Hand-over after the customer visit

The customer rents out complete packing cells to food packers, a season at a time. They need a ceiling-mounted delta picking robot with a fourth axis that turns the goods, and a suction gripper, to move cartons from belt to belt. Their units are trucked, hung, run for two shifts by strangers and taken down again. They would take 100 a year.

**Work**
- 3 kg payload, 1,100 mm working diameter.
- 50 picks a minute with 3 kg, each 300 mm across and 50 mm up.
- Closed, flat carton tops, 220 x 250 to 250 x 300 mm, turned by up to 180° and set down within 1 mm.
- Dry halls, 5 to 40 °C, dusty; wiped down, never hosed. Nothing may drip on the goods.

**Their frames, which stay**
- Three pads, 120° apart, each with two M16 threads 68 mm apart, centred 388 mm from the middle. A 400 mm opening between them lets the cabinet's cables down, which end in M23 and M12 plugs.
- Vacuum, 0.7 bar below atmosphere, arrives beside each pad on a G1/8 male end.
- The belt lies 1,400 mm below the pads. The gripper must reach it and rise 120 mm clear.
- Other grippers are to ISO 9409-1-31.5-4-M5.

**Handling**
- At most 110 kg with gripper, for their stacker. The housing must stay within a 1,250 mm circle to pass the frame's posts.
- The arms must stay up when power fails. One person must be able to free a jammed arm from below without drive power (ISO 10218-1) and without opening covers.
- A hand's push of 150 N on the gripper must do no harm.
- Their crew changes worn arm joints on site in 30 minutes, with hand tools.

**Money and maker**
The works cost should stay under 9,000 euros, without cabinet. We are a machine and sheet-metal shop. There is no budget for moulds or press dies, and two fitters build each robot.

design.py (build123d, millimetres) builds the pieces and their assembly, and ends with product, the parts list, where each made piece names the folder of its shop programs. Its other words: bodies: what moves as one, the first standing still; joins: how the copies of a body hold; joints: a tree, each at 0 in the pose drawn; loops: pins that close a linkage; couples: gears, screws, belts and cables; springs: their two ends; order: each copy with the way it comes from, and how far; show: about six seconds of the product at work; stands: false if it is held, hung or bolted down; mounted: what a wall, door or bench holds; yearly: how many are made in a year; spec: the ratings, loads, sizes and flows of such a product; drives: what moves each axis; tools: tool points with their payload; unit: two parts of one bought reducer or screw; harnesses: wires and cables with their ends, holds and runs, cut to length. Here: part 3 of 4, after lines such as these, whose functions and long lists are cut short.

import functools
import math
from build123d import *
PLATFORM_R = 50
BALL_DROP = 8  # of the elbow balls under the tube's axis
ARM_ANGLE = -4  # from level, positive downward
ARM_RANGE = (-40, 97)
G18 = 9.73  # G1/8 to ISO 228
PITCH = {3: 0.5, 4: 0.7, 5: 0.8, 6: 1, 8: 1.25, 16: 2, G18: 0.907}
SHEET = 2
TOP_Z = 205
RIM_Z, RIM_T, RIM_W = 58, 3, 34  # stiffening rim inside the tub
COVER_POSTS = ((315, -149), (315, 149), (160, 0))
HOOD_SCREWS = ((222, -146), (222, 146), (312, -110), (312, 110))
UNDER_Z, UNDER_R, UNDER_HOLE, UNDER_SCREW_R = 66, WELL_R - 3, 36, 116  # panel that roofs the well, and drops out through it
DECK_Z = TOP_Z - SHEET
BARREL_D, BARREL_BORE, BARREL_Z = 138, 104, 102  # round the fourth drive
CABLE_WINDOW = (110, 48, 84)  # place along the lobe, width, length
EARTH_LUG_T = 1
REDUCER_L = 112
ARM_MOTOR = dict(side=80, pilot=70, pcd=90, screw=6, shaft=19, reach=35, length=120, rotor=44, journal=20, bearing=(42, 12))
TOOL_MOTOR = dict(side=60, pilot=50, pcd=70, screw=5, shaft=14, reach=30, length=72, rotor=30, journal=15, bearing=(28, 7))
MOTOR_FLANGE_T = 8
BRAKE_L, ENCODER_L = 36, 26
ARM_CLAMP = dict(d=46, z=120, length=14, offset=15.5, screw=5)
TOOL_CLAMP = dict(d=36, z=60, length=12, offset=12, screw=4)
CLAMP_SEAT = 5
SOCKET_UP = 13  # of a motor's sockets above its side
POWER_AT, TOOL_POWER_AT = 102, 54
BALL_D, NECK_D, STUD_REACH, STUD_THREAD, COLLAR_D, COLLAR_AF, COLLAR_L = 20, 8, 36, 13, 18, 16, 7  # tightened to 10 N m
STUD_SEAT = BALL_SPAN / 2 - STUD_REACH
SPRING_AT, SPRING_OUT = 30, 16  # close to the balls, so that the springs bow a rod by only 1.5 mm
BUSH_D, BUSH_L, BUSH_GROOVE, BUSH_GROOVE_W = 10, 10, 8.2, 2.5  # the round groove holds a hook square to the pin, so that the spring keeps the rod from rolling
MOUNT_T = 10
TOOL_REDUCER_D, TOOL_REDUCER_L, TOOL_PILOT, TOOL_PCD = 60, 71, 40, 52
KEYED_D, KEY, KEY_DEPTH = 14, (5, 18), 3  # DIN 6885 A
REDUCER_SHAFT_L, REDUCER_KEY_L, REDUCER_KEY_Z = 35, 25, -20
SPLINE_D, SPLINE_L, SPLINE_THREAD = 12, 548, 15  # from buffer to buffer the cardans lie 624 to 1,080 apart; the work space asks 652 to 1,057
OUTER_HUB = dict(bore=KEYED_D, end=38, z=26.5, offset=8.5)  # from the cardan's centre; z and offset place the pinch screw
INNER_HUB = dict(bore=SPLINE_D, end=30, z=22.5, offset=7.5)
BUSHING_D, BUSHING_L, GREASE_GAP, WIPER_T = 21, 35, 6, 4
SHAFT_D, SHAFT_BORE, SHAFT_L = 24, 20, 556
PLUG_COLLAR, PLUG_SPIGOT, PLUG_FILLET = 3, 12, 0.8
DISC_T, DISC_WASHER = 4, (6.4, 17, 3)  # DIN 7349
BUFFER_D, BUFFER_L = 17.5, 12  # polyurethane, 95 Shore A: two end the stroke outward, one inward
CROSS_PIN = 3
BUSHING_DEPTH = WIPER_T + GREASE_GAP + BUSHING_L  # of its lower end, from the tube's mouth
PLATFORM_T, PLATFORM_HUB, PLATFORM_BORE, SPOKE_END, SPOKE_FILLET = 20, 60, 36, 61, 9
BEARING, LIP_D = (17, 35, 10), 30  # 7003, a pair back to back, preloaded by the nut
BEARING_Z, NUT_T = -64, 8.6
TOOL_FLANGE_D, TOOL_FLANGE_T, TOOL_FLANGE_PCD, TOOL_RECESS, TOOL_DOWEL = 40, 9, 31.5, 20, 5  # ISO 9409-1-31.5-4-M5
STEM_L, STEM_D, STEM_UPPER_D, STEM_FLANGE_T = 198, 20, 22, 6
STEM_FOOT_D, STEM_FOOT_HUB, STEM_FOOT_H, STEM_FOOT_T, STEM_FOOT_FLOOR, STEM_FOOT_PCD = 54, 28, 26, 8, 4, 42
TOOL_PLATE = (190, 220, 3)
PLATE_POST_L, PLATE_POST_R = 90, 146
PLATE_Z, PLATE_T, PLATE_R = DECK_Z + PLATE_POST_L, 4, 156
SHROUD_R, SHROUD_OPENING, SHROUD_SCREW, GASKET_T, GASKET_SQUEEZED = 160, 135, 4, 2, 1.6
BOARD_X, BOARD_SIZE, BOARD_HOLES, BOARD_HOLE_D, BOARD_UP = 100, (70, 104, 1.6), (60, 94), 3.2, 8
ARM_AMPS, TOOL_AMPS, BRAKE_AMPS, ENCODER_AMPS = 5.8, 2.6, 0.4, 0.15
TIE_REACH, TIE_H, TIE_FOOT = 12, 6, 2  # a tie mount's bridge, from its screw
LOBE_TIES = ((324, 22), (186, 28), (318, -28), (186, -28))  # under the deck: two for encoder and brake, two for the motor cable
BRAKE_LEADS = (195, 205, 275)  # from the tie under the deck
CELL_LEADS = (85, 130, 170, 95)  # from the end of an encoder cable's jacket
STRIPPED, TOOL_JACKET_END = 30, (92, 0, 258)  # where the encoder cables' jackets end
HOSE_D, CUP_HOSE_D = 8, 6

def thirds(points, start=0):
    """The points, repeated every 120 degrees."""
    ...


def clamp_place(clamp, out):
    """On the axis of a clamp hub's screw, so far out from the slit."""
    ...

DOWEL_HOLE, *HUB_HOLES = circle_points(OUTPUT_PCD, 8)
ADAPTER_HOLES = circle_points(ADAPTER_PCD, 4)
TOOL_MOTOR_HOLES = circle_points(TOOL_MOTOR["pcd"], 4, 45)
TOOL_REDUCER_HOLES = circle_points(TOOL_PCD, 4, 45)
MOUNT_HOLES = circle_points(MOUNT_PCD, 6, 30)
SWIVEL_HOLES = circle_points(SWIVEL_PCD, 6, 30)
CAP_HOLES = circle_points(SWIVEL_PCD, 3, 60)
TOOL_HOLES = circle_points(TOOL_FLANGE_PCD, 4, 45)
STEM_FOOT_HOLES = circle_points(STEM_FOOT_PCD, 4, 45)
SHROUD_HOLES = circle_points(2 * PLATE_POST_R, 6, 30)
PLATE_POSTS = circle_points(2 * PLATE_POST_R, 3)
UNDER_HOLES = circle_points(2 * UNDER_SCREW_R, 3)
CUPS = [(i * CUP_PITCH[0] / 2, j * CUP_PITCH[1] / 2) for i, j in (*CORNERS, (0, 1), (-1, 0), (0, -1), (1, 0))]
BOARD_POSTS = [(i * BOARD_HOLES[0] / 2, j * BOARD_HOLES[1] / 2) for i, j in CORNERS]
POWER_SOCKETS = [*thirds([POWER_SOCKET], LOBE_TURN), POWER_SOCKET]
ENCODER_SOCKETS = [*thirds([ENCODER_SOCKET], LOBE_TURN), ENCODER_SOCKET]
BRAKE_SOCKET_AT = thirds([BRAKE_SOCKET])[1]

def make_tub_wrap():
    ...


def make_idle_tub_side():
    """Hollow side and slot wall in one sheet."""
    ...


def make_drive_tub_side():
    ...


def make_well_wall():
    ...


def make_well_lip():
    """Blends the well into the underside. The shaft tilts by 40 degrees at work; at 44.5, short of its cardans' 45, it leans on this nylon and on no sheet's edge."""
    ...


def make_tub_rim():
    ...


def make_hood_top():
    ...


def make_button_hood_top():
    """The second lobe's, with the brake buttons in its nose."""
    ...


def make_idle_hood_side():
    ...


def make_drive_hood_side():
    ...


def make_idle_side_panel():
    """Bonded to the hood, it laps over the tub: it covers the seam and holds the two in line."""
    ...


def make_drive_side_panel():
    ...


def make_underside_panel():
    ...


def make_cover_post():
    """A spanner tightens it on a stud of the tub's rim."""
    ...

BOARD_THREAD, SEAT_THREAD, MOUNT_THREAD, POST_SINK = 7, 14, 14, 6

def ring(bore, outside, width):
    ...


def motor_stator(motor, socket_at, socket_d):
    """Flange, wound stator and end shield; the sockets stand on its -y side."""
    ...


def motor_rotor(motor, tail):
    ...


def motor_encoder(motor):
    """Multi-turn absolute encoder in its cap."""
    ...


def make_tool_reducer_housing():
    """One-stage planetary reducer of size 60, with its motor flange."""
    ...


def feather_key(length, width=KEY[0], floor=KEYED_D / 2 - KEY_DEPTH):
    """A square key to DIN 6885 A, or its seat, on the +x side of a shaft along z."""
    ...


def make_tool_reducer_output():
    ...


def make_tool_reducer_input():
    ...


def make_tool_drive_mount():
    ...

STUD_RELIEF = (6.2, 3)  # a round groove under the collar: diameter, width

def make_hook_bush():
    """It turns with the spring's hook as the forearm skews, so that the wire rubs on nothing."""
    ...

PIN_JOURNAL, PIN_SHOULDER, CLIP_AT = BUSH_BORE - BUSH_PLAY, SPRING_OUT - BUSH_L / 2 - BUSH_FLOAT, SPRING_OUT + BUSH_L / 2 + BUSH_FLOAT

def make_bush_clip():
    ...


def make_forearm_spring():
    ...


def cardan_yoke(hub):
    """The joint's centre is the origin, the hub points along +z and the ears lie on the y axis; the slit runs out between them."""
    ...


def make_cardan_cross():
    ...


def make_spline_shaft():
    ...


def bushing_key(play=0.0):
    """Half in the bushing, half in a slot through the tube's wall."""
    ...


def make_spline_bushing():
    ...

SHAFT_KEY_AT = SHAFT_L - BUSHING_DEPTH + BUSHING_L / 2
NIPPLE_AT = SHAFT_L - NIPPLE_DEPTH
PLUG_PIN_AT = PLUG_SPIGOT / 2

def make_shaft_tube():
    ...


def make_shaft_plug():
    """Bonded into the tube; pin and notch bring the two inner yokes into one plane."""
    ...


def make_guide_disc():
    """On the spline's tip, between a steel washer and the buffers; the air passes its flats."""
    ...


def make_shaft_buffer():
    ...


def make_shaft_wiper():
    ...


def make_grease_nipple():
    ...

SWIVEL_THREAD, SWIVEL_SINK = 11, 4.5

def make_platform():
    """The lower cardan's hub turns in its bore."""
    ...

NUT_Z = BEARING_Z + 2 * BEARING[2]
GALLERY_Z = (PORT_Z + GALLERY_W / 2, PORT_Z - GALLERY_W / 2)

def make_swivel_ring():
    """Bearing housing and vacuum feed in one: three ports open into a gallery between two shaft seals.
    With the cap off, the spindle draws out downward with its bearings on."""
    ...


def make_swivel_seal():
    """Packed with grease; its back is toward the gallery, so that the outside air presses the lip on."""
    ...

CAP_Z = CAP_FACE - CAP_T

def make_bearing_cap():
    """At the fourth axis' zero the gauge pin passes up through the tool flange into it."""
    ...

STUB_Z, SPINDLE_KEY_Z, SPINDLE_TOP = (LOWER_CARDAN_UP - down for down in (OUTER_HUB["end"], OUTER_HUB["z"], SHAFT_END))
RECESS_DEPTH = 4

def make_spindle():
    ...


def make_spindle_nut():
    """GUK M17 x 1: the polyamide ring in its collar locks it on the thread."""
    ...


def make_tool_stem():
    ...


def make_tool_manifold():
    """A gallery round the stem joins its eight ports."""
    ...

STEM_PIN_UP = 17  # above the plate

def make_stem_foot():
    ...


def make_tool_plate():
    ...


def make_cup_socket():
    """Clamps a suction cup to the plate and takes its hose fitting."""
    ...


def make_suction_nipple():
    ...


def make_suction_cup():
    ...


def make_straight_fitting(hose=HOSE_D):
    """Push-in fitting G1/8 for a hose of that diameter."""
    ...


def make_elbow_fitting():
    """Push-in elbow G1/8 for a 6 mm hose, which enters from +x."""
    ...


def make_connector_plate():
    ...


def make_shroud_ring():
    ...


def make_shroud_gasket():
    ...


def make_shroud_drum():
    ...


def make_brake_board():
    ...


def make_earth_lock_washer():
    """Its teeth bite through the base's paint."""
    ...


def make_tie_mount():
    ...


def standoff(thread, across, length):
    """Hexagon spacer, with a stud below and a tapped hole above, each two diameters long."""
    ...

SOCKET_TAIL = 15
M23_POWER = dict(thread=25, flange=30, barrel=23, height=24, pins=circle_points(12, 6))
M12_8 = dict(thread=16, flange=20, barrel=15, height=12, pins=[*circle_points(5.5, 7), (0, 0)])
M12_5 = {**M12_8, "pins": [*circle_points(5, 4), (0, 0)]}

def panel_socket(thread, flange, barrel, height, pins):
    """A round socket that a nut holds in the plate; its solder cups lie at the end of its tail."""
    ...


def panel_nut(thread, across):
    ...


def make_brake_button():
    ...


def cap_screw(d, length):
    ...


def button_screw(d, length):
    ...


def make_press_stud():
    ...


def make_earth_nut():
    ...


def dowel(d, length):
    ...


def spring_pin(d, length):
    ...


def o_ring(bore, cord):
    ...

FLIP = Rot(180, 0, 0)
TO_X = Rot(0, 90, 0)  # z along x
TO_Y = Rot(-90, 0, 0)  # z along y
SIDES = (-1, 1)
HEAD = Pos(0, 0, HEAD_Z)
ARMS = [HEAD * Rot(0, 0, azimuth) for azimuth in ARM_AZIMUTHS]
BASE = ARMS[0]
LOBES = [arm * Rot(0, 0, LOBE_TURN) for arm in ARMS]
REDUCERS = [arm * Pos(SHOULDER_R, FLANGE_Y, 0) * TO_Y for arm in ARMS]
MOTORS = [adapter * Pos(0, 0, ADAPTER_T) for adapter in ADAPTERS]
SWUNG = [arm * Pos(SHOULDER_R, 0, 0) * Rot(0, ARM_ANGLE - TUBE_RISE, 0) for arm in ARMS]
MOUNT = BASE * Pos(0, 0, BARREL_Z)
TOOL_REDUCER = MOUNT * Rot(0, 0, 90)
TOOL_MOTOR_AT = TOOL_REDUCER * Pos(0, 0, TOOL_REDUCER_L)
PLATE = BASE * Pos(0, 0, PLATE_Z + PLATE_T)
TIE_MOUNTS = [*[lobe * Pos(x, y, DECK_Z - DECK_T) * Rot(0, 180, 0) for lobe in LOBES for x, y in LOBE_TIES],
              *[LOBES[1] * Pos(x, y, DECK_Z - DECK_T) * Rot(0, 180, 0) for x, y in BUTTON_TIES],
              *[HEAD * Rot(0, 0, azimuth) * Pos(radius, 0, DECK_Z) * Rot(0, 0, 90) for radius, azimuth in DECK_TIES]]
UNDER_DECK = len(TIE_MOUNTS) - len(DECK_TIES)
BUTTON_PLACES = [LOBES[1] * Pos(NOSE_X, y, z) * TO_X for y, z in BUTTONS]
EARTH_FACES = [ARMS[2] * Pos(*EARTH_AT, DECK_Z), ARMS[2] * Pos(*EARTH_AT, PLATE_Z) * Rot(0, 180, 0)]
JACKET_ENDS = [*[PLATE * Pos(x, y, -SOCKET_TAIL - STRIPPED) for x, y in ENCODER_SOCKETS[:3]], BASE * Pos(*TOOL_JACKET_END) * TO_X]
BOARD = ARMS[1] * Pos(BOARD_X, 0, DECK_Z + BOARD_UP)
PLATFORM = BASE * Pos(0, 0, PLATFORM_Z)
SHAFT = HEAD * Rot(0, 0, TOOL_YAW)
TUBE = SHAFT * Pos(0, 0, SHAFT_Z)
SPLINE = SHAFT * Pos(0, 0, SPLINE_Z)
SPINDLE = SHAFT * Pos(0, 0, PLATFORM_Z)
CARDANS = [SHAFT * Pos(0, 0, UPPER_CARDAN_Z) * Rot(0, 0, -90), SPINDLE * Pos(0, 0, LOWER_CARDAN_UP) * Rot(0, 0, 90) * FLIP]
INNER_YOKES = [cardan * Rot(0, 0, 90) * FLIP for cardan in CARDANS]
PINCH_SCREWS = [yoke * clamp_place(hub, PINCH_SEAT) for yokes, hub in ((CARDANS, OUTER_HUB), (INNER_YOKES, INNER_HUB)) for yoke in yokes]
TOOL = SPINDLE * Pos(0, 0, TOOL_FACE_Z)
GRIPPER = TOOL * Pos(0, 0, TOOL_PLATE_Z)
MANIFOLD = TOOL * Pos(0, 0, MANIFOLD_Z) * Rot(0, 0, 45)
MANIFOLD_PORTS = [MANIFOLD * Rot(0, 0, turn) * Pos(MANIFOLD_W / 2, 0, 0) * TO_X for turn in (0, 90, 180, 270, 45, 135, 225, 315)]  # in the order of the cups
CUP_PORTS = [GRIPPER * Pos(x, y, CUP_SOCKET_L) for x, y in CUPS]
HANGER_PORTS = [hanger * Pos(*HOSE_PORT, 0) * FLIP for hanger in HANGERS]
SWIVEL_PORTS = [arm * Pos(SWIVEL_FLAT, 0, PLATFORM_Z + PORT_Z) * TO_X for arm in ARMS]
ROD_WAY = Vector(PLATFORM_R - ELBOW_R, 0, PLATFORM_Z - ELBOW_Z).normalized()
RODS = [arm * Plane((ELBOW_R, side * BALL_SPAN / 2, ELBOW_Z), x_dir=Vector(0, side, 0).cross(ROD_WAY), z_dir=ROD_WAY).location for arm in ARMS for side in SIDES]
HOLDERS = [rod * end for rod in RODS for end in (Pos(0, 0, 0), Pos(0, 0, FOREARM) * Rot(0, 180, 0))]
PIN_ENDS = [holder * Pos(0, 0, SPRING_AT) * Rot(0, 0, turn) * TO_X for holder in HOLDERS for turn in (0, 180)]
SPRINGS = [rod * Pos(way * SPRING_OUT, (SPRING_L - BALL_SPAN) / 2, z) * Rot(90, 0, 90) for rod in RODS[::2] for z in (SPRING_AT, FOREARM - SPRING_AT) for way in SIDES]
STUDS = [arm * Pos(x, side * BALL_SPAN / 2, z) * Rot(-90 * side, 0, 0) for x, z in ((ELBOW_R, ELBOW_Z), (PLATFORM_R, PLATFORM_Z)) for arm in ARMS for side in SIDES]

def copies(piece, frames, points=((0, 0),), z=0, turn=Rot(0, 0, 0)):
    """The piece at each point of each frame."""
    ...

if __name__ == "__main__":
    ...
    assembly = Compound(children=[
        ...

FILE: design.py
        *copies(make_hook_bush(), PIN_ENDS, z=SPRING_OUT - BUSH_L / 2),  # Hook bush
        *copies(make_bush_clip(), PIN_ENDS, z=CLIP_AT),  # Bush clip
        *copies(make_forearm_spring(), SPRINGS),  # Forearm spring
        MOUNT * make_tool_drive_mount(),  # Tool drive mount-1
        *copies(cap_screw(6, 20), MOUNT, MOUNT_HOLES, -MOUNT_T, FLIP),  # Mount screw
        TOOL_REDUCER * make_tool_reducer_housing(),  # Tool reducer housing-1
        SHAFT * Pos(0, 0, BARREL_Z) * make_tool_reducer_output(),  # Tool reducer output-1
        TOOL_REDUCER * make_tool_reducer_input(),  # Tool reducer input-1
        *copies(cap_screw(5, 20), MOUNT, TOOL_REDUCER_HOLES, -MOUNT_T, FLIP),  # Tool reducer screw
        TOOL_MOTOR_AT * motor_stator(TOOL_MOTOR, TOOL_POWER_AT, 18),  # Tool motor stator-1
        TOOL_MOTOR_AT * motor_rotor(TOOL_MOTOR, 14),  # Tool motor rotor-1
        *copies(ring(TOOL_MOTOR["journal"] + 0.06, *TOOL_MOTOR["bearing"]), [TOOL_MOTOR_AT * Pos(0, 0, z) for z in (2, TOOL_MOTOR["length"] - TOOL_MOTOR["bearing"][1])]),  # Tool motor bearing
        TOOL_MOTOR_AT * Pos(0, 0, TOOL_MOTOR["length"]) * motor_encoder(TOOL_MOTOR),  # Tool motor encoder-1
        *copies(cap_screw(5, 16), TOOL_MOTOR_AT, TOOL_MOTOR_HOLES, MOTOR_FLANGE_T),  # Tool motor screw
        TOOL_REDUCER * clamp_place(TOOL_CLAMP, CLAMP_SEAT) * cap_screw(4, 12),  # Tool clamp screw-1
        SHAFT * Pos(0, 0, BARREL_Z + REDUCER_KEY_Z) * feather_key(REDUCER_KEY_L),  # Tool reducer key-1
        SPINDLE * Pos(0, 0, SPINDLE_KEY_Z) * feather_key(KEY[1]),  # Cardan key-1
        *copies(cardan_yoke(OUTER_HUB), CARDANS),  # Cardan outer yoke
        *copies(make_cardan_cross(), CARDANS),  # Cardan cross
        *copies(cardan_yoke(INNER_HUB), INNER_YOKES),  # Cardan inner yoke
        *copies(cap_screw(5, 16), PINCH_SCREWS),  # Cardan pinch screw
        SPLINE * make_spline_shaft(),  # Spline shaft-1
        SPLINE * make_guide_disc(),  # Guide disc-1
        SPLINE * FLIP * ring(*DISC_WASHER),  # Disc washer-1
        SPLINE * FLIP * Pos(0, 0, DISC_WASHER[2]) * button_screw(6, 16),  # Disc screw-1
        *copies(make_shaft_buffer(), [SPLINE * Pos(0, 0, DISC_T + BUFFER_L), SPLINE * Pos(0, 0, DISC_T), TUBE * Pos(0, 0, PLUG_SPIGOT)]),  # Shaft buffer
        TUBE * make_shaft_tube(),  # Shaft tube-1
        TUBE * Pos(0, 0, SHAFT_L - BUSHING_DEPTH) * make_spline_bushing(),  # Spline bushing-1
        TUBE * Pos(0, 0, SHAFT_L - WIPER_T) * make_shaft_wiper(),  # Shaft wiper-1
        TUBE * Pos(0, 0, SHAFT_KEY_AT) * bushing_key(),  # Bushing key-1
        TUBE * Pos(SHAFT_D / 2, 0, NIPPLE_AT) * TO_X * make_grease_nipple(),  # Grease nipple-1
        TUBE * make_shaft_plug(),  # Shaft plug-1
        TUBE * Pos(-SHAFT_D / 2, 0, PLUG_PIN_AT) * TO_X * spring_pin(CROSS_PIN, SHAFT_D),  # Plug pin-1
        PLATFORM * make_platform(),  # Platform-1
        *copies(ring(23.3, BEARING[1], BEARING[2]), [PLATFORM * Pos(0, 0, BEARING_Z + k * BEARING[2]) for k in (0, 1)]),  # Spindle bearing outer ring
        *copies(ring(BEARING[0], 22.8, BEARING[2]), [PLATFORM * Pos(0, 0, BEARING_Z + k * BEARING[2]) for k in (0, 1)]),  # Spindle bearing inner ring
        PLATFORM * make_swivel_ring(),  # Swivel ring-1
        *copies(make_swivel_seal(), [PLATFORM * Pos(0, 0, GALLERY_Z[0]), PLATFORM * Pos(0, 0, GALLERY_Z[1]) * FLIP]),  # Swivel seal
        *copies(cap_screw(4, 25), PLATFORM, SWIVEL_HOLES, PLATFORM_T / 2 - SWIVEL_SINK),  # Swivel screw
        PLATFORM * make_bearing_cap(),  # Bearing cap-1
        *copies(button_screw(4, 12), PLATFORM, CAP_HOLES, CAP_Z, FLIP),  # Bearing cap screw
        SPINDLE * make_spindle(),  # Spindle-1
        SPINDLE * Pos(0, 0, NUT_Z) * make_spindle_nut(),  # Spindle nut-1
        TOOL * make_tool_stem(),  # Tool stem-1
        TOOL * Pos(0, 0, RECESS_DEPTH - 0.8) * o_ring(11, 2),  # Stem O-ring-1
        TOOL * Pos(TOOL_FLANGE_PCD / 2, 0, -5) * dowel(TOOL_DOWEL, 12),  # Tool dowel-1
        *copies(cap_screw(5, 14), TOOL, TOOL_HOLES, -STEM_FLANGE_T, FLIP),  # Stem screw
        MANIFOLD * make_tool_manifold(),  # Tool manifold-1
        GRIPPER * make_stem_foot(),  # Stem foot-1
        GRIPPER * Pos(0, -STEM_FOOT_HUB / 2, STEM_PIN_UP) * TO_Y * spring_pin(CROSS_PIN, STEM_FOOT_HUB),  # Stem pin-1
        GRIPPER * Pos(0, 0, -TOOL_PLATE[2]) * make_tool_plate(),  # Tool plate-1
        *copies(button_screw(5, 10), GRIPPER, STEM_FOOT_HOLES, -TOOL_PLATE[2], FLIP),  # Tool plate screw
        *copies(make_cup_socket(), GRIPPER, CUPS),  # Cup socket
        *copies(make_suction_nipple(), GRIPPER, CUPS, -TOOL_PLATE[2]),  # Suction nipple
        *copies(make_suction_cup(), GRIPPER, CUPS, -TOOL_PLATE[2]),  # Suction cup
        *copies(make_elbow_fitting(), MANIFOLD_PORTS),  # Elbow fitting
        *copies(make_straight_fitting(CUP_HOSE_D), CUP_PORTS),  # Cup fitting
        *copies(make_straight_fitting(), HANGER_PORTS + SWIVEL_PORTS),  # Hose fitting
        *copies(make_tub_wrap(), LOBES),  # Tub wrap
        *copies(make_drive_tub_side(), LOBES),  # Drive tub side
        *copies(make_idle_tub_side(), LOBES),  # Idle tub side
        *copies(make_well_wall(), LOBES),  # Well wall
        *copies(make_well_lip(), LOBES),  # Well lip
        *copies(make_tub_rim(), LOBES, z=RIM_Z - RIM_T),  # Tub rim
        *copies(make_cover_post(), LOBES, COVER_POSTS, RIM_Z),  # Cover post
        *copies(make_press_stud(), LOBES, COVER_POSTS, RIM_Z - RIM_T),  # Rim stud
        *copies(cap_screw(5, 30), LOBES, COVER_POSTS, DECK_Z - POST_SINK),  # Post screw
        *copies(make_hood_top(), LOBES[::2]),  # Hood top
        LOBES[1] * make_button_hood_top(),  # Button hood top-1
        *copies(make_drive_hood_side(), LOBES),  # Drive hood side
        *copies(make_idle_hood_side(), LOBES),  # Idle hood side
        *copies(make_drive_side_panel(), LOBES),  # Drive side panel
        *copies(make_idle_side_panel(), LOBES),  # Idle side panel
        *copies(button_screw(5, 12), LOBES, HOOD_SCREWS, TOP_Z),  # Hood screw
        BASE * Pos(0, 0, UNDER_Z - SHEET) * make_underside_panel(),  # Underside panel-1
        *copies(button_screw(5, 12), BASE, UNDER_HOLES, UNDER_Z - SHEET, FLIP),  # Underside screw
        *copies(standoff(5, 10, PLATE_POST_L), BASE, PLATE_POSTS, DECK_Z),  # Plate post
        BASE * Pos(0, 0, PLATE_Z) * make_connector_plate(),  # Connector plate-1
        *copies(button_screw(5, 12), PLATE, PLATE_POSTS),  # Plate screw
        *copies(panel_socket(**M23_POWER), PLATE, POWER_SOCKETS),  # Power socket
        *copies(panel_nut(25, 30), PLATE, POWER_SOCKETS, -PLATE_T),  # Power socket nut
        *copies(panel_socket(**M12_8), PLATE, ENCODER_SOCKETS),  # Encoder socket
        *copies(panel_socket(**M12_5), PLATE, [BRAKE_SOCKET_AT]),  # Brake socket
        *copies(panel_nut(16, 19), PLATE, [*ENCODER_SOCKETS, BRAKE_SOCKET_AT], -PLATE_T),  # Signal socket nut
        *copies(make_brake_button(), BUTTON_PLACES),  # Brake button
        *copies(panel_nut(16, 18), BUTTON_PLACES, z=-SHEET),  # Button nut
        *copies(standoff(3, 5.5, BOARD_UP), BOARD, BOARD_POSTS, -BOARD_UP),  # Board standoff
        BOARD * make_brake_board(),  # Brake board-1
        *copies(cap_screw(3, 6), BOARD, BOARD_POSTS, BOARD_SIZE[2]),  # Board screw
        *copies(make_earth_lock_washer(), EARTH_FACES),  # Earth lock washer
        EARTH_FACES[0] * Pos(0, 0, 1) * cap_screw(5, 10),  # Earth screw-1
        EARTH_FACES[1] * Pos(0, 0, -PLATE_T) * make_press_stud(),  # Earth stud-1
        EARTH_FACES[1] * Pos(0, 0, 1 + EARTH_LUG_T) * make_earth_nut(),  # Earth nut-1
        *copies(make_tie_mount(), TIE_MOUNTS),  # Tie mount
        *copies(button_screw(5, 10), TIE_MOUNTS, z=TIE_FOOT),  # Tie mount screw
        PLATE * make_shroud_gasket(),  # Shroud gasket-1
        BASE * Pos(0, 0, DECK_Z) * make_shroud_drum(),  # Shroud drum-1
        PLATE * Pos(0, 0, GASKET_SQUEEZED) * make_shroud_ring(),  # Shroud ring-1
        *copies(button_screw(SHROUD_SCREW, 8), PLATE, SHROUD_HOLES, GASKET_SQUEEZED + SHEET),  # Shroud screw
    ])


# ================================================================ the product
def at(frame, x=0.0, y=0.0, z=0.0):
    return [round(v, 3) for v in (frame * Pos(x, y, z)).position]


def way(frame, x=0.0, y=0.0, z=0.0):
    return [round(v, 6) for v in (frame * Pos(x, y, z)).position - frame.position]


def named(piece, count, group=0):
    """The copies of a piece in one of several like groups."""
    return [f"{piece}-{group * count + k + 1}" for k in range(count)]


def thread(d, start, end, male=False, pitch=None):
    return {"male": male, "d": d, "pitch": pitch or PITCH[d], "from": list(start), "to": list(end)}


def threads(d, points, top, bottom):
    return [thread(d, (x, y, top), (x, y, bottom)) for x, y in points]


def pinch_thread(hub):
    return [thread(5, (hub["offset"], 0.75, hub["z"]), (hub["offset"], 11, hub["z"]))]


def bought(name, material, finish, grams, **more):
    return {"bought": name, "material": material, "finish": finish, "grams": grams, **more}


BAR, SHEET_ALLOY, STEEL, ACETAL, POLYURETHANE = "aluminium 6061-T6", "aluminium 5052-H32", "mild steel S235", "acetal (POM)", "TPU"
WHITE, BLACK, ANODISED, BRIGHT, ORANGE, CARBON = "white paint", "black paint", "black anodised", "anodised aluminium", "#d2451c plastic", "#18181a plastic"
MADE = {
    "Base": ("aluminium A356", BLACK), "Hanger foot": (STEEL, WHITE), "Hanger rib": (STEEL, WHITE), "Hanger pad": (STEEL, WHITE),
    "Motor adapter": (BAR, BRIGHT), "Stop pad": (POLYURETHANE, "black rubber"), "Stop cam": (BAR, ANODISED),
    "Shoulder hub": (BAR, ANODISED), "Elbow crosshead": (BAR, ANODISED), "Ball stud": ("stainless steel 420", "stainless steel"),
    "Cup holder": (BAR, ANODISED), "Cup liner": (ACETAL, "white plastic"), "Hook bush": (ACETAL, "white plastic"), "Forearm spring": ("stainless steel 304", "stainless steel"),
    "Tool drive mount": (BAR, ANODISED), "Guide disc": (ACETAL, "white plastic"), "Shaft tube": (BAR, BRIGHT), "Shaft plug": ("stainless steel 303", "stainless steel"),
    "Platform": (BAR, ANODISED), "Swivel ring": (BAR, ANODISED), "Spindle": ("stainless steel 420", "stainless steel"),
    "Tool stem": (BAR, BRIGHT), "Tool manifold": (BAR, BRIGHT), "Stem foot": (BAR, BRIGHT), "Tool plate": (SHEET_ALLOY, BRIGHT), "Cup socket": (BAR, BRIGHT),
    **dict.fromkeys(("Tub wrap", "Drive tub side", "Idle tub side", "Well wall", "Tub rim", "Hood top", "Button hood top", "Drive hood side", "Idle hood side"), (SHEET_ALLOY, WHITE)),
    "Drive side panel": ("ABS", ORANGE), "Idle side panel": ("ABS", ORANGE), "Cover post": (BAR, "aluminium"), "Underside panel": (SHEET_ALLOY, BLACK),
    "Connector plate": (SHEET_ALLOY, "aluminium"), "Shroud drum": (SHEET_ALLOY, BLACK), "Shroud ring": (SHEET_ALLOY, BLACK), "Shroud gasket": ("rubber EPDM", "black rubber"),
    "Brake board": ("FR4", "green plastic"), "Shaft buffer": (POLYURETHANE, "black rubber"), "Bearing cap": (BAR, ANODISED),
    "Stop pin": ("alloy steel 42CrMo4", "zinc steel"), "Holder pin": ("stainless steel 303", "stainless steel"), "Well lip": ("PA12", "white plastic"),
}
ARM_REDUCER = "planetary reducer size 110, 20:1, two stages, flange output, 3 arcmin"
ARM_SERVO = "AC servo motor 80 mm, 1 kW, 3.2 N m, 220 V 5.8 A, with 24 V brake and absolute encoder"
TOOL_GEARING = "planetary reducer size 60, 10:1, keyed 14 mm shaft, notched to order"
TOOL_SERVO = "AC servo motor 60 mm, 400 W, 1.27 N m, 220 V 2.6 A, with absolute encoder"
CARDAN = "universal joint DIN 808, 28 x 68, needle bearings, clamp hubs, bores 14 and 12"
BALL_SPLINE = f"ball spline {SPLINE_D} x {SPLINE_L} with one bushing {BUSHING_D} x {BUSHING_L}, 15 N m, ends machined to order"
SPINDLE_BEARING = "angular contact ball bearing 7003 AC 2RZ, 17 x 35 x 10, sealed, for pairing"
SUCTION = "vacuum suction cup 50 mm, flat, silicone, G1/8 male with filter screen, 66 N"
G18_STUD = [thread(G18, (0, 0, 0), (0, 0, -6), True)]
STANDARD = {
    "Hanger bolt": "ISO4762 M16x45", "Hanger washer": "ISO7089 M16",
    "Adapter screw": "ISO4762 M5x25", "Adapter O-ring": "ORING 70x2", "Arm motor screw": "ISO4762 M6x20", "Arm clamp screw": "ISO4762 M5x16",
    "Reducer screw": "ISO4762 M5x20", "Hub dowel": "ISO2338 6x40", "Hub screw": "ISO4762 M6x45", "Bush clip": "DIN6799 3.2",
    "Mount screw": "ISO4762 M6x20", "Tool reducer screw": "ISO4762 M5x20", "Tool motor screw": "ISO4762 M5x16", "Tool clamp screw": "ISO4762 M4x12",
    "Cardan pinch screw": "ISO4762 M5x16", "Disc screw": "ISO7380 M6x16",
    "Bearing cap screw": "ISO7380 M4x12", "Swivel screw": "ISO4762 M4x25", "Stem O-ring": "ORING 11x2", "Tool dowel": "ISO2338 5x12",
    "Stem screw": "ISO4762 M5x14", "Tool plate screw": "ISO7380 M5x10", "Rim stud": "STUD M5x12", "Post screw": "ISO4762 M5x30", "Hood screw": "ISO7380 M5x12",
    "Underside screw": "ISO7380 M5x12", "Plate screw": "ISO7380 M5x12", "Board screw": "ISO4762 M3x6", "Earth screw": "ISO4762 M5x10",
    "Earth stud": "STUD M5x12", "Earth nut": "ISO4032 M5", "Shroud screw": "ISO7380 M4x8", "Tie mount screw": "ISO7380 M5x10",
}
PIECES = {
    **{name: {"folder": name.lower().replace(" ", "_"), "material": material, "finish": finish} for name, (material, finish) in MADE.items()},
    **{name: {"bought": size} for name, size in STANDARD.items()},
    "Arm reducer housing": bought(ARM_REDUCER, "steel", "blackened steel", 3100, threads=threads(5, ADAPTER_HOLES, REDUCER_L, REDUCER_L - 14)),

    "Arm reducer output": bought(ARM_REDUCER, "steel", "steel", 1700, threads=threads(6, [(x, -y) for x, y in HUB_HOLES], 0, 13)),
    "Arm reducer input": bought(ARM_REDUCER, "steel", "steel", 320, threads=[thread(5, (ARM_CLAMP["offset"], 0.75, ARM_CLAMP["z"]), (ARM_CLAMP["offset"], 15, ARM_CLAMP["z"]))]),
    "Output bearing": bought(ARM_REDUCER, "steel", "steel", 160),
    "Output seal": bought(ARM_REDUCER, "rubber NBR", "black rubber", 25),
    "Arm motor stator": bought(ARM_SERVO, "aluminium", BLACK, 1900),
    "Arm motor rotor": bought(ARM_SERVO, "steel", "steel", 900),
    "Arm motor bearing": bought(ARM_SERVO, "steel", "steel", 70),
    "Arm motor brake": bought(ARM_SERVO, "steel", "dark grey paint", 600),
    "Arm motor encoder": bought(ARM_SERVO, "PA6-GF30", "black plastic", 110),
    "Tool reducer housing": bought(TOOL_GEARING, "steel", "blackened steel", 580, threads=threads(5, TOOL_MOTOR_HOLES, TOOL_REDUCER_L, TOOL_REDUCER_L - 12) + threads(5, TOOL_REDUCER_HOLES, 0, 12)),
    "Tool reducer output": bought(TOOL_GEARING, "steel", "steel", 240),
    "Tool reducer input": bought(TOOL_GEARING, "steel", "steel", 100, threads=[thread(4, (TOOL_CLAMP["offset"], 0.75, TOOL_CLAMP["z"]), (TOOL_CLAMP["offset"], 12, TOOL_CLAMP["z"]))]),
    "Tool motor stator": bought(TOOL_SERVO, "aluminium", BLACK, 750),
    "Tool motor rotor": bought(TOOL_SERVO, "steel", "steel", 330),
    "Tool motor bearing": bought(TOOL_SERVO, "steel", "steel", 17),
    "Tool motor encoder": bought(TOOL_SERVO, "PA6-GF30", "black plastic", 80),
    "Access plug": bought("rubber hole plug 10 mm, push fit", "rubber NBR", "black rubber", 0.7),
    "Upper arm tube": bought("roll-wrapped carbon tube 40 x 2.5, cut and drilled", "carbon fibre composite", CARBON, 125),
    "Forearm tube": bought("high-modulus carbon tube 16 x 2, 200 GPa, cut to length", "carbon fibre composite", CARBON, 106),
    "Crosshead pin": bought("spring pin ISO 8752 4 x 40", "spring steel", "blackened steel", 2.5),
    "Stem pin": bought("spring pin ISO 8752 3 x 28", "spring steel", "blackened steel", 1),
    "Plug pin": bought("spring pin ISO 8752 3 x 24", "spring steel", "blackened steel", 0.9),
    "Disc washer": bought("thick washer DIN 7349 M6, 6.4 x 17 x 3", "steel", "zinc steel", 4.6),
    "Tool reducer key": bought("feather key 5 x 5 x 25, round ends", "steel C45", "steel", 4.7),
    "Cardan key": bought("feather key 5 x 5 x 18, round ends", "steel C45", "steel", 3.3),
    "Bushing key": bought("feather key 3 x 3 x 15, as supplied with the spline's bushing", "steel C45", "steel", 1),
    "Spindle bearing outer ring": bought(SPINDLE_BEARING, "bearing steel 100Cr6", "steel", 23),
    "Spindle bearing inner ring": bought(SPINDLE_BEARING, "bearing steel 100Cr6", "steel", 14),
    "Cardan outer yoke": bought(CARDAN, "steel", "blackened steel", 87, threads=pinch_thread(OUTER_HUB)),
    "Cardan cross": bought(CARDAN, "steel", "steel", 21),
    "Cardan inner yoke": bought(CARDAN, "steel", "blackened steel", 65, threads=pinch_thread(INNER_HUB)),
    "Spline shaft": bought(BALL_SPLINE, "hardened steel", "steel", 463, threads=[thread(6, (0, 0, 0), (0, 0, SPLINE_THREAD))]),
    "Spline bushing": bought(BALL_SPLINE, "hardened steel", "steel", 52),
    "Shaft wiper": bought("wiper seal 12 x 21 x 4", "rubber NBR", "black rubber", 1.7),
    "Swivel seal": bought("radial shaft seal DIN 3760 A 15 x 24 x 5", "rubber FKM", "black rubber", 2.5),
    "Grease nipple": bought("drive-in ball lubricator DIN 3410 F, 5 mm", "brass", "nickel", 0.5),
    "Spindle nut": bought("self-locking slotted nut GUK M17 x 1, 28 x 8.6, with polyamide ring", "steel", "zinc steel", 18, threads=[thread(17, (0, 0, 0), (0, 0, NUT_T), pitch=1)]),
    "Suction nipple": bought(SUCTION, "brass", "nickel", 12.3, threads=[thread(G18, (0, 0, 0), (0, 0, 7.5), True)]),
    "Suction cup": bought(SUCTION, "silicone rubber", "translucent white", 7.9, flexible=True),
    "Elbow fitting": bought("push-in elbow G1/8, 6 mm tube, swivelling, 10 bar", "brass", "black plastic", 12, threads=G18_STUD),
    "Cup fitting": bought("push-in pneumatic fitting G1/8, 6 mm tube, straight, 10 bar", "brass", "nickel", 11, threads=G18_STUD),
    "Hose fitting": bought("push-in pneumatic fitting G1/8, 8 mm tube, straight, 10 bar", "brass", "nickel", 17, threads=G18_STUD),
    "Plate post": bought("hexagon standoff M5 x 90, male and female", "brass", "nickel", 64,
                         threads=[thread(5, (0, 0, 0), (0, 0, -10), True), thread(5, (0, 0, PLATE_POST_L), (0, 0, PLATE_POST_L - 10))]),
    "Board standoff": bought("hexagon standoff M3 x 8, male and female", "brass", "nickel", 1.8,
                             threads=[thread(3, (0, 0, 0), (0, 0, -6), True), thread(3, (0, 0, BOARD_UP), (0, 0, BOARD_UP - 6))]),
    "Power socket": bought("circular connector M23, 6 pins, panel, 630 V, 28 A", "brass", "nickel", 60, threads=[thread(25, (0, 0, 0), (0, 0, -SOCKET_TAIL), True, 1.5)]),
    "Power socket nut": bought("lock nut M25 x 1.5", "brass", "nickel", 7, threads=[thread(25, (0, 0, 0), (0, 0, -3), pitch=1.5)]),
    "Encoder socket": bought("circular connector M12 A, 8 pins, panel, male, 30 V, 2 A", "brass", "nickel", 22, threads=[thread(16, (0, 0, 0), (0, 0, -SOCKET_TAIL), True, 1.5)]),
    "Brake socket": bought("circular connector M12 A, 5 pins, panel, male, 60 V, 4 A", "brass", "nickel", 22, threads=[thread(16, (0, 0, 0), (0, 0, -SOCKET_TAIL), True, 1.5)]),
    "Signal socket nut": bought("lock nut M16 x 1.5", "brass", "nickel", 2.8, threads=[thread(16, (0, 0, 0), (0, 0, -3), pitch=1.5)]),
    "Brake button": bought("panel push button 16 mm, momentary, flush, 3 A", "stainless steel 304", "stainless steel", 16, threads=[thread(16, (0, 0, 0), (0, 0, -15), True, 1)]),
    "Earth lock washer": bought("toothed lock washer DIN 6797 A, M5", "spring steel", "zinc steel", 0.3),
    "Tie mount": bought("cable tie mount, screw-on, M5", "PA6", "white plastic", 0.6),
    "Button nut": bought("lock nut M16 x 1", "brass", "nickel", 2.4, threads=[thread(16, (0, 0, 0), (0, 0, -3), pitch=1)]),
}
PIECES["Hanger bolt"]["finish"] = "zinc steel"
PIECES["Ball stud"]["threads"] = [thread(8, (0, 0, -STUD_REACH - STUD_RELIEF[1]), (0, 0, -STUD_REACH - STUD_THREAD), True)]
PIECES["Elbow crosshead"]["threads"] = [thread(8, (BALL_DROP, -STUD_SEAT, 0), (BALL_DROP, STUD_SEAT, 0))]
PIECES["Platform"]["threads"] = [thread(8, (*a, 0), (*b, 0)) for a, b in zip(thirds([(PLATFORM_R, -STUD_SEAT)]), thirds([(PLATFORM_R, STUD_SEAT)]))]

# ---------------------------------------------------------------- bodies and joints
THREE, SIX = range(3), range(6)
HOODS = ["Hood top-1", "Button hood top-1", "Hood top-2"]  # lobe by lobe
ROD_NAMES = [f"rod {i + 1}{side}" for i in THREE for side in "ab"]
BODIES = {
    "head": ["Base-1"],
    **{f"upper arm {i + 1}": [f"{piece}-{i + 1}" for piece in ("Shoulder hub", "Arm reducer output", "Stop cam", "Hub dowel", "Upper arm tube", "Elbow crosshead", "Crosshead pin")]
       + named("Hub screw", 7, i) + named("Ball stud", 2, i) for i in THREE},
    **{f"rotor {i + 1}": [f"{piece}-{i + 1}" for piece in ("Arm motor rotor", "Arm reducer input", "Arm clamp screw")] for i in THREE},
    **{ROD_NAMES[k]: [f"Forearm tube-{k + 1}", *named("Cup holder", 2, k), *named("Cup liner", 2, k), *named("Holder pin", 2, k), *named("Hook bush", 4, k), *named("Bush clip", 4, k),
                      *(named("Forearm spring", 4, k // 2) if k % 2 == 0 else [])] for k in SIX},
    "platform": ["Platform-1", "Swivel ring-1", *named("Ball stud", 6, 1), *named("Spindle bearing outer ring", 2), *named("Swivel seal", 2), *named("Swivel screw", 6),
                 "Bearing cap-1", *named("Bearing cap screw", 3), *named("Hose fitting", 3, 1)],
    "rotor 4": ["Tool motor rotor-1", "Tool reducer input-1", "Tool clamp screw-1"],
    "drive yoke": ["Tool reducer output-1", "Tool reducer key-1", "Cardan outer yoke-1", "Cardan pinch screw-1"],
    "upper cross": ["Cardan cross-1"],
    "spline": ["Spline shaft-1", "Cardan inner yoke-1", "Cardan pinch screw-3", "Guide disc-1", "Disc washer-1", "Disc screw-1", *named("Shaft buffer", 2)],
    "shaft tube": ["Shaft tube-1", "Spline bushing-1", "Bushing key-1", "Shaft wiper-1", "Grease nipple-1", "Shaft plug-1", "Plug pin-1",
                   "Shaft buffer-3", "Cardan inner yoke-2", "Cardan pinch screw-4"],
    "lower cross": ["Cardan cross-2"],
    "tool": ["Spindle-1", "Spindle nut-1", *named("Spindle bearing inner ring", 2), "Cardan key-1", "Cardan outer yoke-2", "Cardan pinch screw-2", "Tool stem-1", "Stem O-ring-1",
             "Tool dowel-1", "Tool manifold-1", "Stem foot-1", "Stem pin-1", "Tool plate-1", *named("Elbow fitting", 8),
             *[copy for piece in ("Stem screw", "Tool plate screw") for copy in named(piece, 4)],
             *[copy for piece in ("Cup socket", "Cup fitting", "Suction nipple", "Suction cup") for copy in named(piece, 8)]],
}


def joint(name, kind, on, moves, frame, axis=(0, 0, 1), **more):
    return {"name": name, "type": kind, "on": on, "moves": moves, "at": at(frame), "axis": way(frame, *axis), **more}


# The arms' ranges depend on each other, as on every delta robot: one arm has all of its range while the others stand at mid-range.
# The pads guard the arms and the covers; no stop on an arm can bound the telescopic shaft. The controller does that: it keeps every path, jog and
# braking distance in a cylinder, 1,100 across and 630 to 880 under the shoulders, moves 3 kg at 25 m/s2 at most, and stops all axes if one strays by
# half a degree. That leaves the shaft 23 mm of stroke and 4 degrees of tilt. Its buffers and the well's lip catch only a platform that a brake button lets down;
# after a runaway at speed the shaft and its cardans are renewed.
MID_RANGE = sum(ARM_RANGE) / 2 - ARM_ANGLE
JOINTS = [
    *[joint(f"axis {i + 1}", "hinge", "head", f"upper arm {i + 1}", REDUCERS[i], range=[limit - ARM_ANGLE for limit in ARM_RANGE],
            after={f"axis {k + 1}": MID_RANGE for k in THREE if k != i}) for i in THREE],
    joint("axis 4", "hinge", "head", "drive yoke", MOUNT, range=[-180, 180]),
    *[joint(f"motor {i + 1}", "hinge", "head", f"rotor {i + 1}", motor) for i, motor in enumerate([*MOTORS, TOOL_MOTOR_AT])],
    *[joint(ROD_NAMES[k].replace("rod", "elbow"), "ball", f"upper arm {k // 2 + 1}", ROD_NAMES[k], STUDS[k]) for k in SIX],
    joint("wrist 1a", "ball", ROD_NAMES[0], "platform", STUDS[6]),
    joint("upper cardan a", "hinge", "drive yoke", "upper cross", CARDANS[0], (0, 1, 0)),
    joint("upper cardan b", "hinge", "upper cross", "spline", CARDANS[0], (1, 0, 0)),
    joint("shaft slide", "slide", "spline", "shaft tube", TUBE * Pos(0, 0, NIPPLE_AT), (0, 0, -1)),
    joint("lower cardan a", "hinge", "shaft tube", "lower cross", CARDANS[1], (1, 0, 0)),
    joint("lower cardan b", "hinge", "lower cross", "tool", CARDANS[1], (0, 1, 0)),
]
LOOPS = [
    *[{"between": [ROD_NAMES[k], "platform"], "type": "ball", "at": at(STUDS[6 + k]), "axis": way(STUDS[6 + k], z=1)} for k in SIX[1:]],
    *[{"between": ["platform", "tool"], "at": at(PLATFORM, z=z), "axis": [0, 0, 1]} for z in (BEARING_Z, NUT_Z)],  # one for each spindle bearing
]


def joined(first, second, how, count, each=1):
    """Each copy of the second piece takes its share of the first."""
    return [[f"{first}-{k + 1}", f"{second}-{k // each + 1}", how] for k in range(count)]


JOINS = [
    *joined("Hanger rib", "Hanger foot", "weld", 9, 3), *joined("Hanger rib", "Hanger pad", "weld", 9, 3),  # MAG fillets
    *[join for piece in ("Drive tub side", "Idle tub side") for join in joined(piece, "Tub wrap", "weld", 3)],  # TIG, dressed flush
    *[join for piece in ("Drive tub side", "Idle tub side") for inner in ("Well wall", "Tub rim") for join in joined(inner, piece, "weld", 3)],
    *[[f"{piece}-{k + 1}", hood, "weld"] for piece in ("Drive hood side", "Idle hood side") for k, hood in enumerate(HOODS)],
    *joined("Tub rim", "Tub wrap", "weld", 3), *joined("Shroud ring", "Shroud drum", "weld", 1),
    *joined("Drive side panel", "Drive hood side", "glue", 3), *joined("Idle side panel", "Idle hood side", "glue", 3),  # acrylic transfer tape
    *joined("Well lip", "Well wall", "glue", 3), *joined("Well lip", "Tub wrap", "glue", 3),  # methacrylate, after the powder coat
    *joined("Arm motor rotor", "Arm reducer input", "clamp", 3), *joined("Tool motor rotor", "Tool reducer input", "clamp", 1),
    *joined("Access plug", "Motor adapter", "press", 3), ["Access plug-4", "Tool reducer housing-1", "press"],
    *joined("Stop pin", "Base", "press", 6, 6), *joined("Stop pad", "Stop pin", "press", 6), *joined("Hub dowel", "Shoulder hub", "press", 3),
    *joined("Upper arm tube", "Shoulder hub", "glue", 3), *joined("Elbow crosshead", "Upper arm tube", "glue", 3),  # epoxy, cured in a jig
    *joined("Crosshead pin", "Elbow crosshead", "press", 3), *joined("Cup holder", "Forearm tube", "glue", 12, 2),
    *joined("Cup liner", "Cup holder", "press", 12), *joined("Holder pin", "Cup holder", "press", 12), *joined("Bush clip", "Holder pin", "snap", 24, 2),
    *joined("Rim stud", "Tub rim", "press", 9, 3), *joined("Earth stud", "Connector plate", "press", 1),
    ["Tool reducer output-1", "Cardan outer yoke-1", "clamp"], ["Spline shaft-1", "Cardan inner yoke-1", "clamp"],
    ["Shaft plug-1", "Cardan inner yoke-2", "clamp"], ["Spindle-1", "Cardan outer yoke-2", "clamp"],
    *joined("Guide disc", "Spline shaft", "press", 1), *joined("Shaft buffer", "Spline shaft", "press", 2, 2), *joined("Swivel seal", "Swivel ring", "press", 2, 2),
    # Bushing, key, manifold and stem foot are set with retaining compound, the plug and its buffer with epoxy.
    *joined("Spline bushing", "Shaft tube", "glue", 1), *joined("Shaft wiper", "Shaft tube", "press", 1),
    *joined("Bushing key", "Shaft tube", "glue", 1), *joined("Grease nipple", "Shaft tube", "press", 1), ["Shaft buffer-3", "Shaft plug-1", "glue"],
    *joined("Shaft plug", "Shaft tube", "glue", 1), *joined("Plug pin", "Shaft plug", "press", 1), *joined("Spindle bearing inner ring", "Spindle", "press", 2, 2),
    *joined("Tool dowel", "Tool stem", "press", 1), *joined("Tool manifold", "Tool stem", "glue", 1), *joined("Stem foot", "Tool stem", "glue", 1), *joined("Stem pin", "Stem foot", "press", 1),
]


# ---------------------------------------------------------------- order of assembly
def put(what, frame=None, toward=(0, 0, 1), travel=40):
    step = {"put": [what] if isinstance(what, str) else what}
    return {**step, "from": way(frame, *toward), "travel": travel} if frame else step


def group(name, *steps):
    return {"group": name, "steps": list(steps)}


BELOW, PLUS_X, MINUS_X, PLUS_Y, MINUS_Y = (0, 0, -1), (1, 0, 0), (-1, 0, 0), (0, 1, 0), (0, -1, 0)


def hanger_steps(i):
    n = i + 1
    left, middle, right = named("Hanger rib", 3, i)
    return [group(f"hanger {n}", put(f"Hanger foot-{n}"), put(middle, HEAD), put(f"Hanger pad-{n}", HEAD), put(left, ARMS[i], MINUS_Y, 60), put(right, ARMS[i], PLUS_Y)),
            put(f"@hanger {n}", HEAD), put(named("Hanger washer", 2, i), HEAD, BELOW), put(named("Hanger bolt", 2, i), HEAD, BELOW, 60)]


def arm_drive_steps(i):
    n, axis = i + 1, REDUCERS[i]
    motor = [f"Arm motor {part}-{n}" for part in ("stator", "rotor", "brake", "encoder")] + named("Arm motor bearing", 2, i)
    reducer = [f"Arm reducer {part}-{n}" for part in ("housing", "output", "input")] + named("Output bearing", 2, i) + [f"Output seal-{n}"]
    stops = [step for k in (2 * n - 1, 2 * n) for step in (group(f"stop {k}", put(f"Stop pin-{k}"), put(f"Stop pad-{k}", axis, BELOW, 25)), put(f"@stop {k}", axis, BELOW, 30))]
    return [*stops,
            group(f"drive {n}", put(reducer), put(f"Arm clamp screw-{n}", axis, MINUS_Y), put(f"Motor adapter-{n}", axis), put(named("Adapter screw", 4, i), axis),
                  put(f"Adapter O-ring-{n}", axis), put(motor, axis, travel=60), put(named("Arm motor screw", 4, i), axis), put(f"Access plug-{n}", axis, MINUS_Y)),
            put(f"@drive {n}", axis, travel=300), put(named("Reducer screw", 8, i), axis)]


def upper_arm_steps(i):
    n, arm = i + 1, SWUNG[i]
    studs = named("Ball stud", 2, i)
    return [group(f"arm {n}", put(f"Shoulder hub-{n}"), put(f"Upper arm tube-{n}", arm, PLUS_X, 60), put(f"Elbow crosshead-{n}", arm, PLUS_X, 50),
                  put(f"Crosshead pin-{n}", arm, PLUS_Y, 50), put(studs[0], arm, MINUS_Y), put(studs[1], arm, PLUS_Y), put(f"Hub dowel-{n}", arm, PLUS_Y), put(f"Stop cam-{n}", arm, PLUS_Y)),
            {"put": [f"@arm {n}"], "path": [way(arm, y=-9), way(arm, 200)]}, put(named("Hub screw", 7, i), arm, MINUS_Y, 110)]


def cover_steps(i):
    n, lobe = i + 1, LOBES[i]
    buttons = [put(named("Brake button", 3), BUTTON_PLACES[0]), put(named("Button nut", 3), BUTTON_PLACES[0], BELOW)] if n == 2 else []
    return [group(f"rim {n}", put(f"Tub rim-{n}"), put(named("Rim stud", 3, i), lobe, BELOW)),
            group(f"tub {n}", put(f"Tub wrap-{n}"), put(f"Well wall-{n}", lobe), put(f"Drive tub side-{n}", lobe, MINUS_Y), put(f"Idle tub side-{n}", lobe, PLUS_Y),
                  put(f"@rim {n}", lobe), put(named("Cover post", 3, i), lobe), put(f"Well lip-{n}", lobe, BELOW)),
            put(f"@tub {n}", lobe, BELOW, 300), put(named("Post screw", 3, i), lobe),
            group(f"hood {n}", put(HOODS[i]), put(f"Drive hood side-{n}", lobe, MINUS_Y), put(f"Idle hood side-{n}", lobe, PLUS_Y), *buttons),
            put(f"@hood {n}", lobe, travel=250), put(named("Hood screw", 4, i), lobe),
            put(f"Drive side panel-{n}", lobe, (0.5, -0.866, 0), 15), put(f"Idle side panel-{n}", lobe, (0.5, 0.866, 0), 15)]


def rod_steps(k):
    steps = [put(f"Forearm tube-{k + 1}")]
    for end in (2 * k, 2 * k + 1):
        holder = HOLDERS[end]
        steps += [put(f"Cup holder-{end + 1}", holder, BELOW), put(f"Cup liner-{end + 1}", holder, MINUS_Y), put(f"Holder pin-{end + 1}", holder, PLUS_X)]
        for n in (2 * end, 2 * end + 1):
            steps += [put(f"Hook bush-{n + 1}", PIN_ENDS[n], travel=15), put(f"Bush clip-{n + 1}", PIN_ENDS[n], MINUS_X, 10)]
    return [group(ROD_NAMES[k], *steps), {"put": [f"@{ROD_NAMES[k]}"], "path": [way(RODS[k], y=BALL_D / 2), way(ARMS[k // 2], *(Vector(0, 60, 0).cross(-ROD_WAY)))]}]


def cardan(n):
    return [f"Cardan {part}-{n}" for part in ("outer yoke", "cross", "inner yoke")]


def pinch(n):
    return put(f"Cardan pinch screw-{n}", PINCH_SCREWS[n - 1], travel=25)


ORDER = [
    put("Base-1"),
    *[put(named(piece, len(TIE_MOUNTS))[share], HEAD, side, 15) for share, side in ((slice(UNDER_DECK), BELOW), (slice(UNDER_DECK, None), (0, 0, 1))) for piece in ("Tie mount", "Tie mount screw")],
    group("tool drive", put([f"Tool reducer {part}-1" for part in ("housing", "output", "input")]), put("Tool clamp screw-1", TOOL_REDUCER, MINUS_Y, 50),
          put(["Tool motor stator-1", "Tool motor rotor-1", "Tool motor encoder-1", *named("Tool motor bearing", 2)], HEAD), put(named("Tool motor screw", 4), HEAD),
          put("Access plug-4", TOOL_REDUCER, MINUS_Y), put("Tool reducer key-1", SHAFT, PLUS_X), put("Tool drive mount-1", HEAD, BELOW, 50), put(named("Tool reducer screw", 4), HEAD, BELOW)),
    put("@tool drive", HEAD, BELOW, 350), put(named("Mount screw", 6), HEAD, BELOW),
    *[step for i in THREE for step in upper_arm_steps(i)[:1]],
    *[step for i in THREE for step in arm_drive_steps(i) + upper_arm_steps(i)[1:]],
    put(named("Board standoff", 4), HEAD), put("Brake board-1", HEAD), put(named("Board screw", 4), HEAD), put("Earth lock washer-1", HEAD), put("Earth screw-1", HEAD),
    put(named("Plate post", 3), HEAD),
    group("connector plate", put("Connector plate-1"), put([*named("Power socket", 4), *named("Encoder socket", 4), "Brake socket-1", "Earth stud-1"], HEAD),
          put([*named("Power socket nut", 4), *named("Signal socket nut", 5), "Earth lock washer-2"], HEAD, BELOW), put("Earth nut-1", HEAD, BELOW)),
    put("@connector plate", HEAD), put(named("Plate screw", 3), HEAD),
    group("spline", put(["Spline shaft-1", "Spline bushing-1"]), *[put(copy, HEAD, BELOW) for copy in (*named("Shaft buffer", 2), "Guide disc-1", "Disc washer-1", "Disc screw-1")]),
    group("plug", put("Shaft plug-1"), put("Shaft buffer-3", HEAD)),
    group("telescopic shaft", put("Shaft tube-1"), put("@spline", HEAD, travel=SHAFT_L), put(["Bushing key-1", "Grease nipple-1"], TUBE, PLUS_X),
          put("Shaft wiper-1", HEAD, travel=100), put("@plug", HEAD, BELOW), put("Plug pin-1", TUBE, PLUS_X), put(cardan(1), HEAD), pinch(3)),
    put("@telescopic shaft", HEAD, BELOW, 200), pinch(1),
    put("Underside panel-1", HEAD, BELOW, 750), put(named("Underside screw", 3), HEAD, BELOW),
    *[step for i in THREE for step in cover_steps(i)],
    put("Shroud gasket-1", HEAD), group("shroud", put("Shroud drum-1"), put("Shroud ring-1", HEAD)), put("@shroud", HEAD, travel=140), put(named("Shroud screw", 6), HEAD),
    *[step for i in THREE for step in hanger_steps(i)],
    group("spindle", put("Spindle-1"), put("Bearing cap-1", HEAD, travel=90),
          *[put([f"Spindle bearing outer ring-{n}", f"Spindle bearing inner ring-{n}"], HEAD, travel=80) for n in (1, 2)], put("Spindle nut-1", HEAD, travel=60)),
    group("swivel", put("Swivel ring-1"), put("Swivel seal-1", HEAD), put("Swivel seal-2", HEAD, BELOW), put("@spindle", HEAD, BELOW, 80), put(named("Bearing cap screw", 3), HEAD, BELOW),
          put("Cardan key-1", SHAFT, PLUS_X, 15), put(cardan(2), HEAD), pinch(2)),
    group("platform", put("Platform-1"), put("@swivel", HEAD, BELOW, 80), put(named("Swivel screw", 6), HEAD),
          *[put(f"Ball stud-{k + 7}", STUDS[k + 6], travel=15) for k in SIX], *[put(f"Hose fitting-{i + 4}", SWIVEL_PORTS[i]) for i in THREE]),
    put("@platform", HEAD, BELOW), pinch(4),
    *[step for k in SIX for step in rod_steps(k)],
    *[put(f"Forearm spring-{k + 1}", SPRINGS[k], (0, -SIDES[k % 2], 0), 12) for k in range(12)],
    put("Stem O-ring-1", HEAD, BELOW), group("stem", put("Tool stem-1"), put("Tool dowel-1", HEAD)), put("@stem", HEAD, BELOW), put(named("Stem screw", 4), HEAD, BELOW),
    put("Tool manifold-1", HEAD, BELOW, 200), *[put(f"Elbow fitting-{k + 1}", MANIFOLD_PORTS[k]) for k in range(8)],
    group("suction head", put("Tool plate-1"), put("Stem foot-1", HEAD), put(named("Tool plate screw", 4), HEAD, BELOW),
          put(named("Suction nipple", 8) + named("Suction cup", 8), HEAD, BELOW), put(named("Cup socket", 8), HEAD), put(named("Cup fitting", 8), HEAD)),
    put("@suction head", HEAD, BELOW), put("Stem pin-1", GRIPPER, PLUS_Y), put(named("Hose fitting", 3), HEAD, BELOW),
]


# ---------------------------------------------------------------- wiring
# The cabinet stands apart; its cables end at the sockets of the connector plate.
#   Motors    three-phase 220 V from four servo drives: 5.8 A (17 A peak) for each arm, 2.6 A (8 A peak) for the tool; Power socket-1 to -4.
#             Each drive is fused, and trips on its motor's overload.
#             U, V and W are on contacts 1, 2 and 6, the screen on 5; the third contact is the leading earth contact, which is bonded to the shell.
#             Each screen is earthed at both ends: its sleeved drain wire goes through contact 5 to the drive's screen bar, and through the motor plug's
#             contact 5 to the motor's frame. The motor cables have ties of their own, 50 mm from encoder and brake. Shrink sleeve covers every solder cup.
#   Earth     from each earth contact to its motor, and through the four shells, the bare plate, its stud and a strap to the base.
#   Encoders  5 V, 0.15 A and an RS-485 pair from each drive on contacts 1 to 4, the screen on 8; Encoder socket-1 to -4.
#             The board's 3.6 V cell, fused at 0.2 A, keeps their turn counts: each cable's third pair runs past the socket to a plug on the board.
#   Brakes    24 V, 0.4 A each, from the contacts BR1 to BR3 of the drives' brake relays, through Brake socket-1 and the board's diodes.
#   Buttons   24 V from the cabinet's supply, with a 3.4 Ah battery behind it, fused at 2 A on the board; each opens one brake while it is held, and the drive's short across the winding slows the arm.
#   Stop      stop buttons and door switches feed the cabinet's two-channel safety relay. Category 1: the drives brake along the path on a ramp no steeper than
#             that of the move itself: with 3 kg 25 m/s2, which asks 75 N of the cups' 250 and 550 N of a rod, and takes 0.21 s at most. After 0.4 s
#             the relay's delayed contacts drop BR1 to BR3 and take the drives' torque off. The vacuum stays on.
#   Vacuum    from the cell's ejector into the hangers' G1/8 ports, down each arm to the swivel ring, and through spindle and stem to the cups.
PHASES = (("U", 1, "brown"), ("V", 2, "black"), ("W", 6, "grey"))
ENCODER_CORES = (("+5V", 1, "red", ENCODER_AMPS), ("GND", 2, "black", ENCODER_AMPS), ("SD+", 3, "blue", 0), ("SD-", 4, "violet", 0), ("SCREEN", 8, "grey", 0))
CELL_CORES = (("VBAT", 5, "brown"), ("BAT0", 6, "white"))


def end(on, by, frame, x=0.0, y=0.0, z=0.0, out=(0, 0, 1), **more):
    return {"on": on, "by": by, "at": at(frame, x, y, z), "out": way(frame, *out), **more}


def solder_cups(socket, place, kind):
    tail = PLATE * Pos(*place, -SOCKET_TAIL)
    return end(socket, "solder", tail, out=BELOW, pins={str(pin): at(tail, x, y) for pin, (x, y) in enumerate(kind["pins"], 1)})


def motor_socket(on, by, frame, motor, z):
    return end(on, by, frame, 0, -motor["side"] / 2 - SOCKET_UP, z, MINUS_Y, row=way(frame, x=1))


def on_board(reference, **more):
    return {"board": "Brake board-1", "ref": reference, **more}


def tie(n, bundle):
    return {"tie": f"Tie mount-{n + 1}", "at": at(TIE_MOUNTS[n], TIE_REACH, 0, TIE_H + bundle / 2), "along": way(TIE_MOUNTS[n], 1)}


def round_deck(azimuth, radius, height):
    return at(HEAD * Rot(0, 0, azimuth), radius, 0, DECK_Z + height)


def servo_wiring(n, kind, amps, *more):
    """An axis' cables, and the encoder cable's cores beyond the end of its jacket."""
    power = [[f"{phase}{n}", str(contact), str(pin), colour, amps] for pin, (phase, contact, colour) in enumerate(PHASES, 1)]
    cores = [*[(f"{name}{n}", pin, f"encoder socket.{pin}", colour, load) for name, pin, colour, load in ENCODER_CORES],
             *[(name, pin, f"cell.{k}", colour, 0) for k, (name, pin, colour) in enumerate(CELL_CORES, 1)]]
    return {"cables": [{"kind": kind, "from": "power socket", "to": "motor", "cores": [*power, ["PE", "3", "4", "green-yellow"], [f"MOTOR_SCREEN{n}", "5", "5", "white"]]},
                       {"kind": "7x0.14 screened cable, three twisted pairs and the drain wire", "from": "jacket", "to": "encoder",
                        "cores": [[net, str(pin), str(pin), colour, load] for net, pin, _, colour, load in cores]}, *more],
            "wires": [[net, f"jacket.{pin}", contact, f"0.14 mm2 {colour}", load] for net, pin, contact, colour, load in cores]}


def servo_ends(n):
    return {"power socket": solder_cups(f"Power socket-{n}", POWER_SOCKETS[n - 1], M23_POWER), "encoder socket": solder_cups(f"Encoder socket-{n}", ENCODER_SOCKETS[n - 1], M12_8),
            "jacket": {"by": "strip", "at": at(JACKET_ENDS[n - 1]), "along": way(JACKET_ENDS[n - 1], z=1)}, "cell": on_board(f"J{n + 5}")}


def arm_harness(i):
    """Soldered to the plate's sockets on the bench; its plugs pass down through the deck's window."""
    n, length = i + 1, ARM_MOTOR["length"]
    window = at(LOBES[i], CABLE_WINDOW[0] + 12, 8, DECK_Z)
    holds = {name: tie(len(LOBE_TIES) * i + k, bundle) for k, (name, bundle) in enumerate((("rim", 8.2), ("window", 8.2), ("relief", 7.5), ("power tie", 7.5)))}
    to_board, to_cell = [BRAKE_LEADS[i], window], [CELL_LEADS[i]]
    if n == 3:
        holds["deck"], holds["cell tie"] = tie(UNDER_DECK, 4.6), tie(UNDER_DECK + 2, 2)
        to_board += [round_deck(235, 125, 25), round_deck(208, 128, 12), "deck", 185, round_deck(145, 140, 25), round_deck(115, 115, 55)]
        to_cell += [round_deck(255, 80, 55), round_deck(220, 80, 25), "cell tie", 195, round_deck(160, 80, 30), round_deck(125, 95, 50)]
    return {"name": f"Axis {n}", "after": "@connector plate", "holds": holds,
            "ends": {"motor": motor_socket(f"Arm motor stator-{n}", "M17 5", MOTORS[i], ARM_MOTOR, POWER_AT),
                     "brake": motor_socket(f"Arm motor brake-{n}", "M8 3", MOTORS[i], ARM_MOTOR, length + BRAKE_L / 2),
                     "encoder": motor_socket(f"Arm motor encoder-{n}", "M12 8", MOTORS[i], ARM_MOTOR, length + BRAKE_L + ENCODER_L / 2),
                     "board": on_board(f"J{n + 1}", keyed="axis number on a marker sleeve"), **servo_ends(n)},
            "runs": [["motor", 106, "relief", 133, "power tie", 150, "power socket"], ["brake", 145, "rim", 140, "window", *to_board, "board"], ["encoder", 150, "rim"],
                     ["window", 130, "jacket", STRIPPED, "encoder socket"], {"via": ["jacket", *to_cell, "cell"], "cover": "twisted"}],
            **servo_wiring(n, "5x0.75 screened cable 600 V, four cores and the drain wire", ARM_AMPS,
                           {"kind": "2x0.34 cable", "from": "board", "to": "brake", "cores": [[f"BK{n}", "1", "1", "brown", BRAKE_AMPS], ["0V", "2", "3", "blue", BRAKE_AMPS]]})}


def tool_harness():
    return {"name": "Axis 4", "after": "@connector plate", "holds": {"cell tie": tie(UNDER_DECK + 1, 2)},
            "ends": {"motor": motor_socket("Tool motor stator-1", "Mini-Fit 2x3", TOOL_MOTOR_AT, TOOL_MOTOR, TOOL_POWER_AT),
                     "encoder": motor_socket("Tool motor encoder-1", "Micro-Fit 2x4", TOOL_MOTOR_AT, TOOL_MOTOR, TOOL_MOTOR["length"] + ENCODER_L / 2), **servo_ends(4)},
            "runs": [["motor", 92, "power socket"], ["encoder", 41, "jacket", 41, "encoder socket"],
                     {"via": ["jacket", CELL_LEADS[3], "cell tie", 200, round_deck(22, 138, 30), round_deck(52, 135, 50), "cell"], "cover": "twisted"}],
            **servo_wiring(4, "5x0.5 screened cable 600 V, four cores and the drain wire", TOOL_AMPS)}
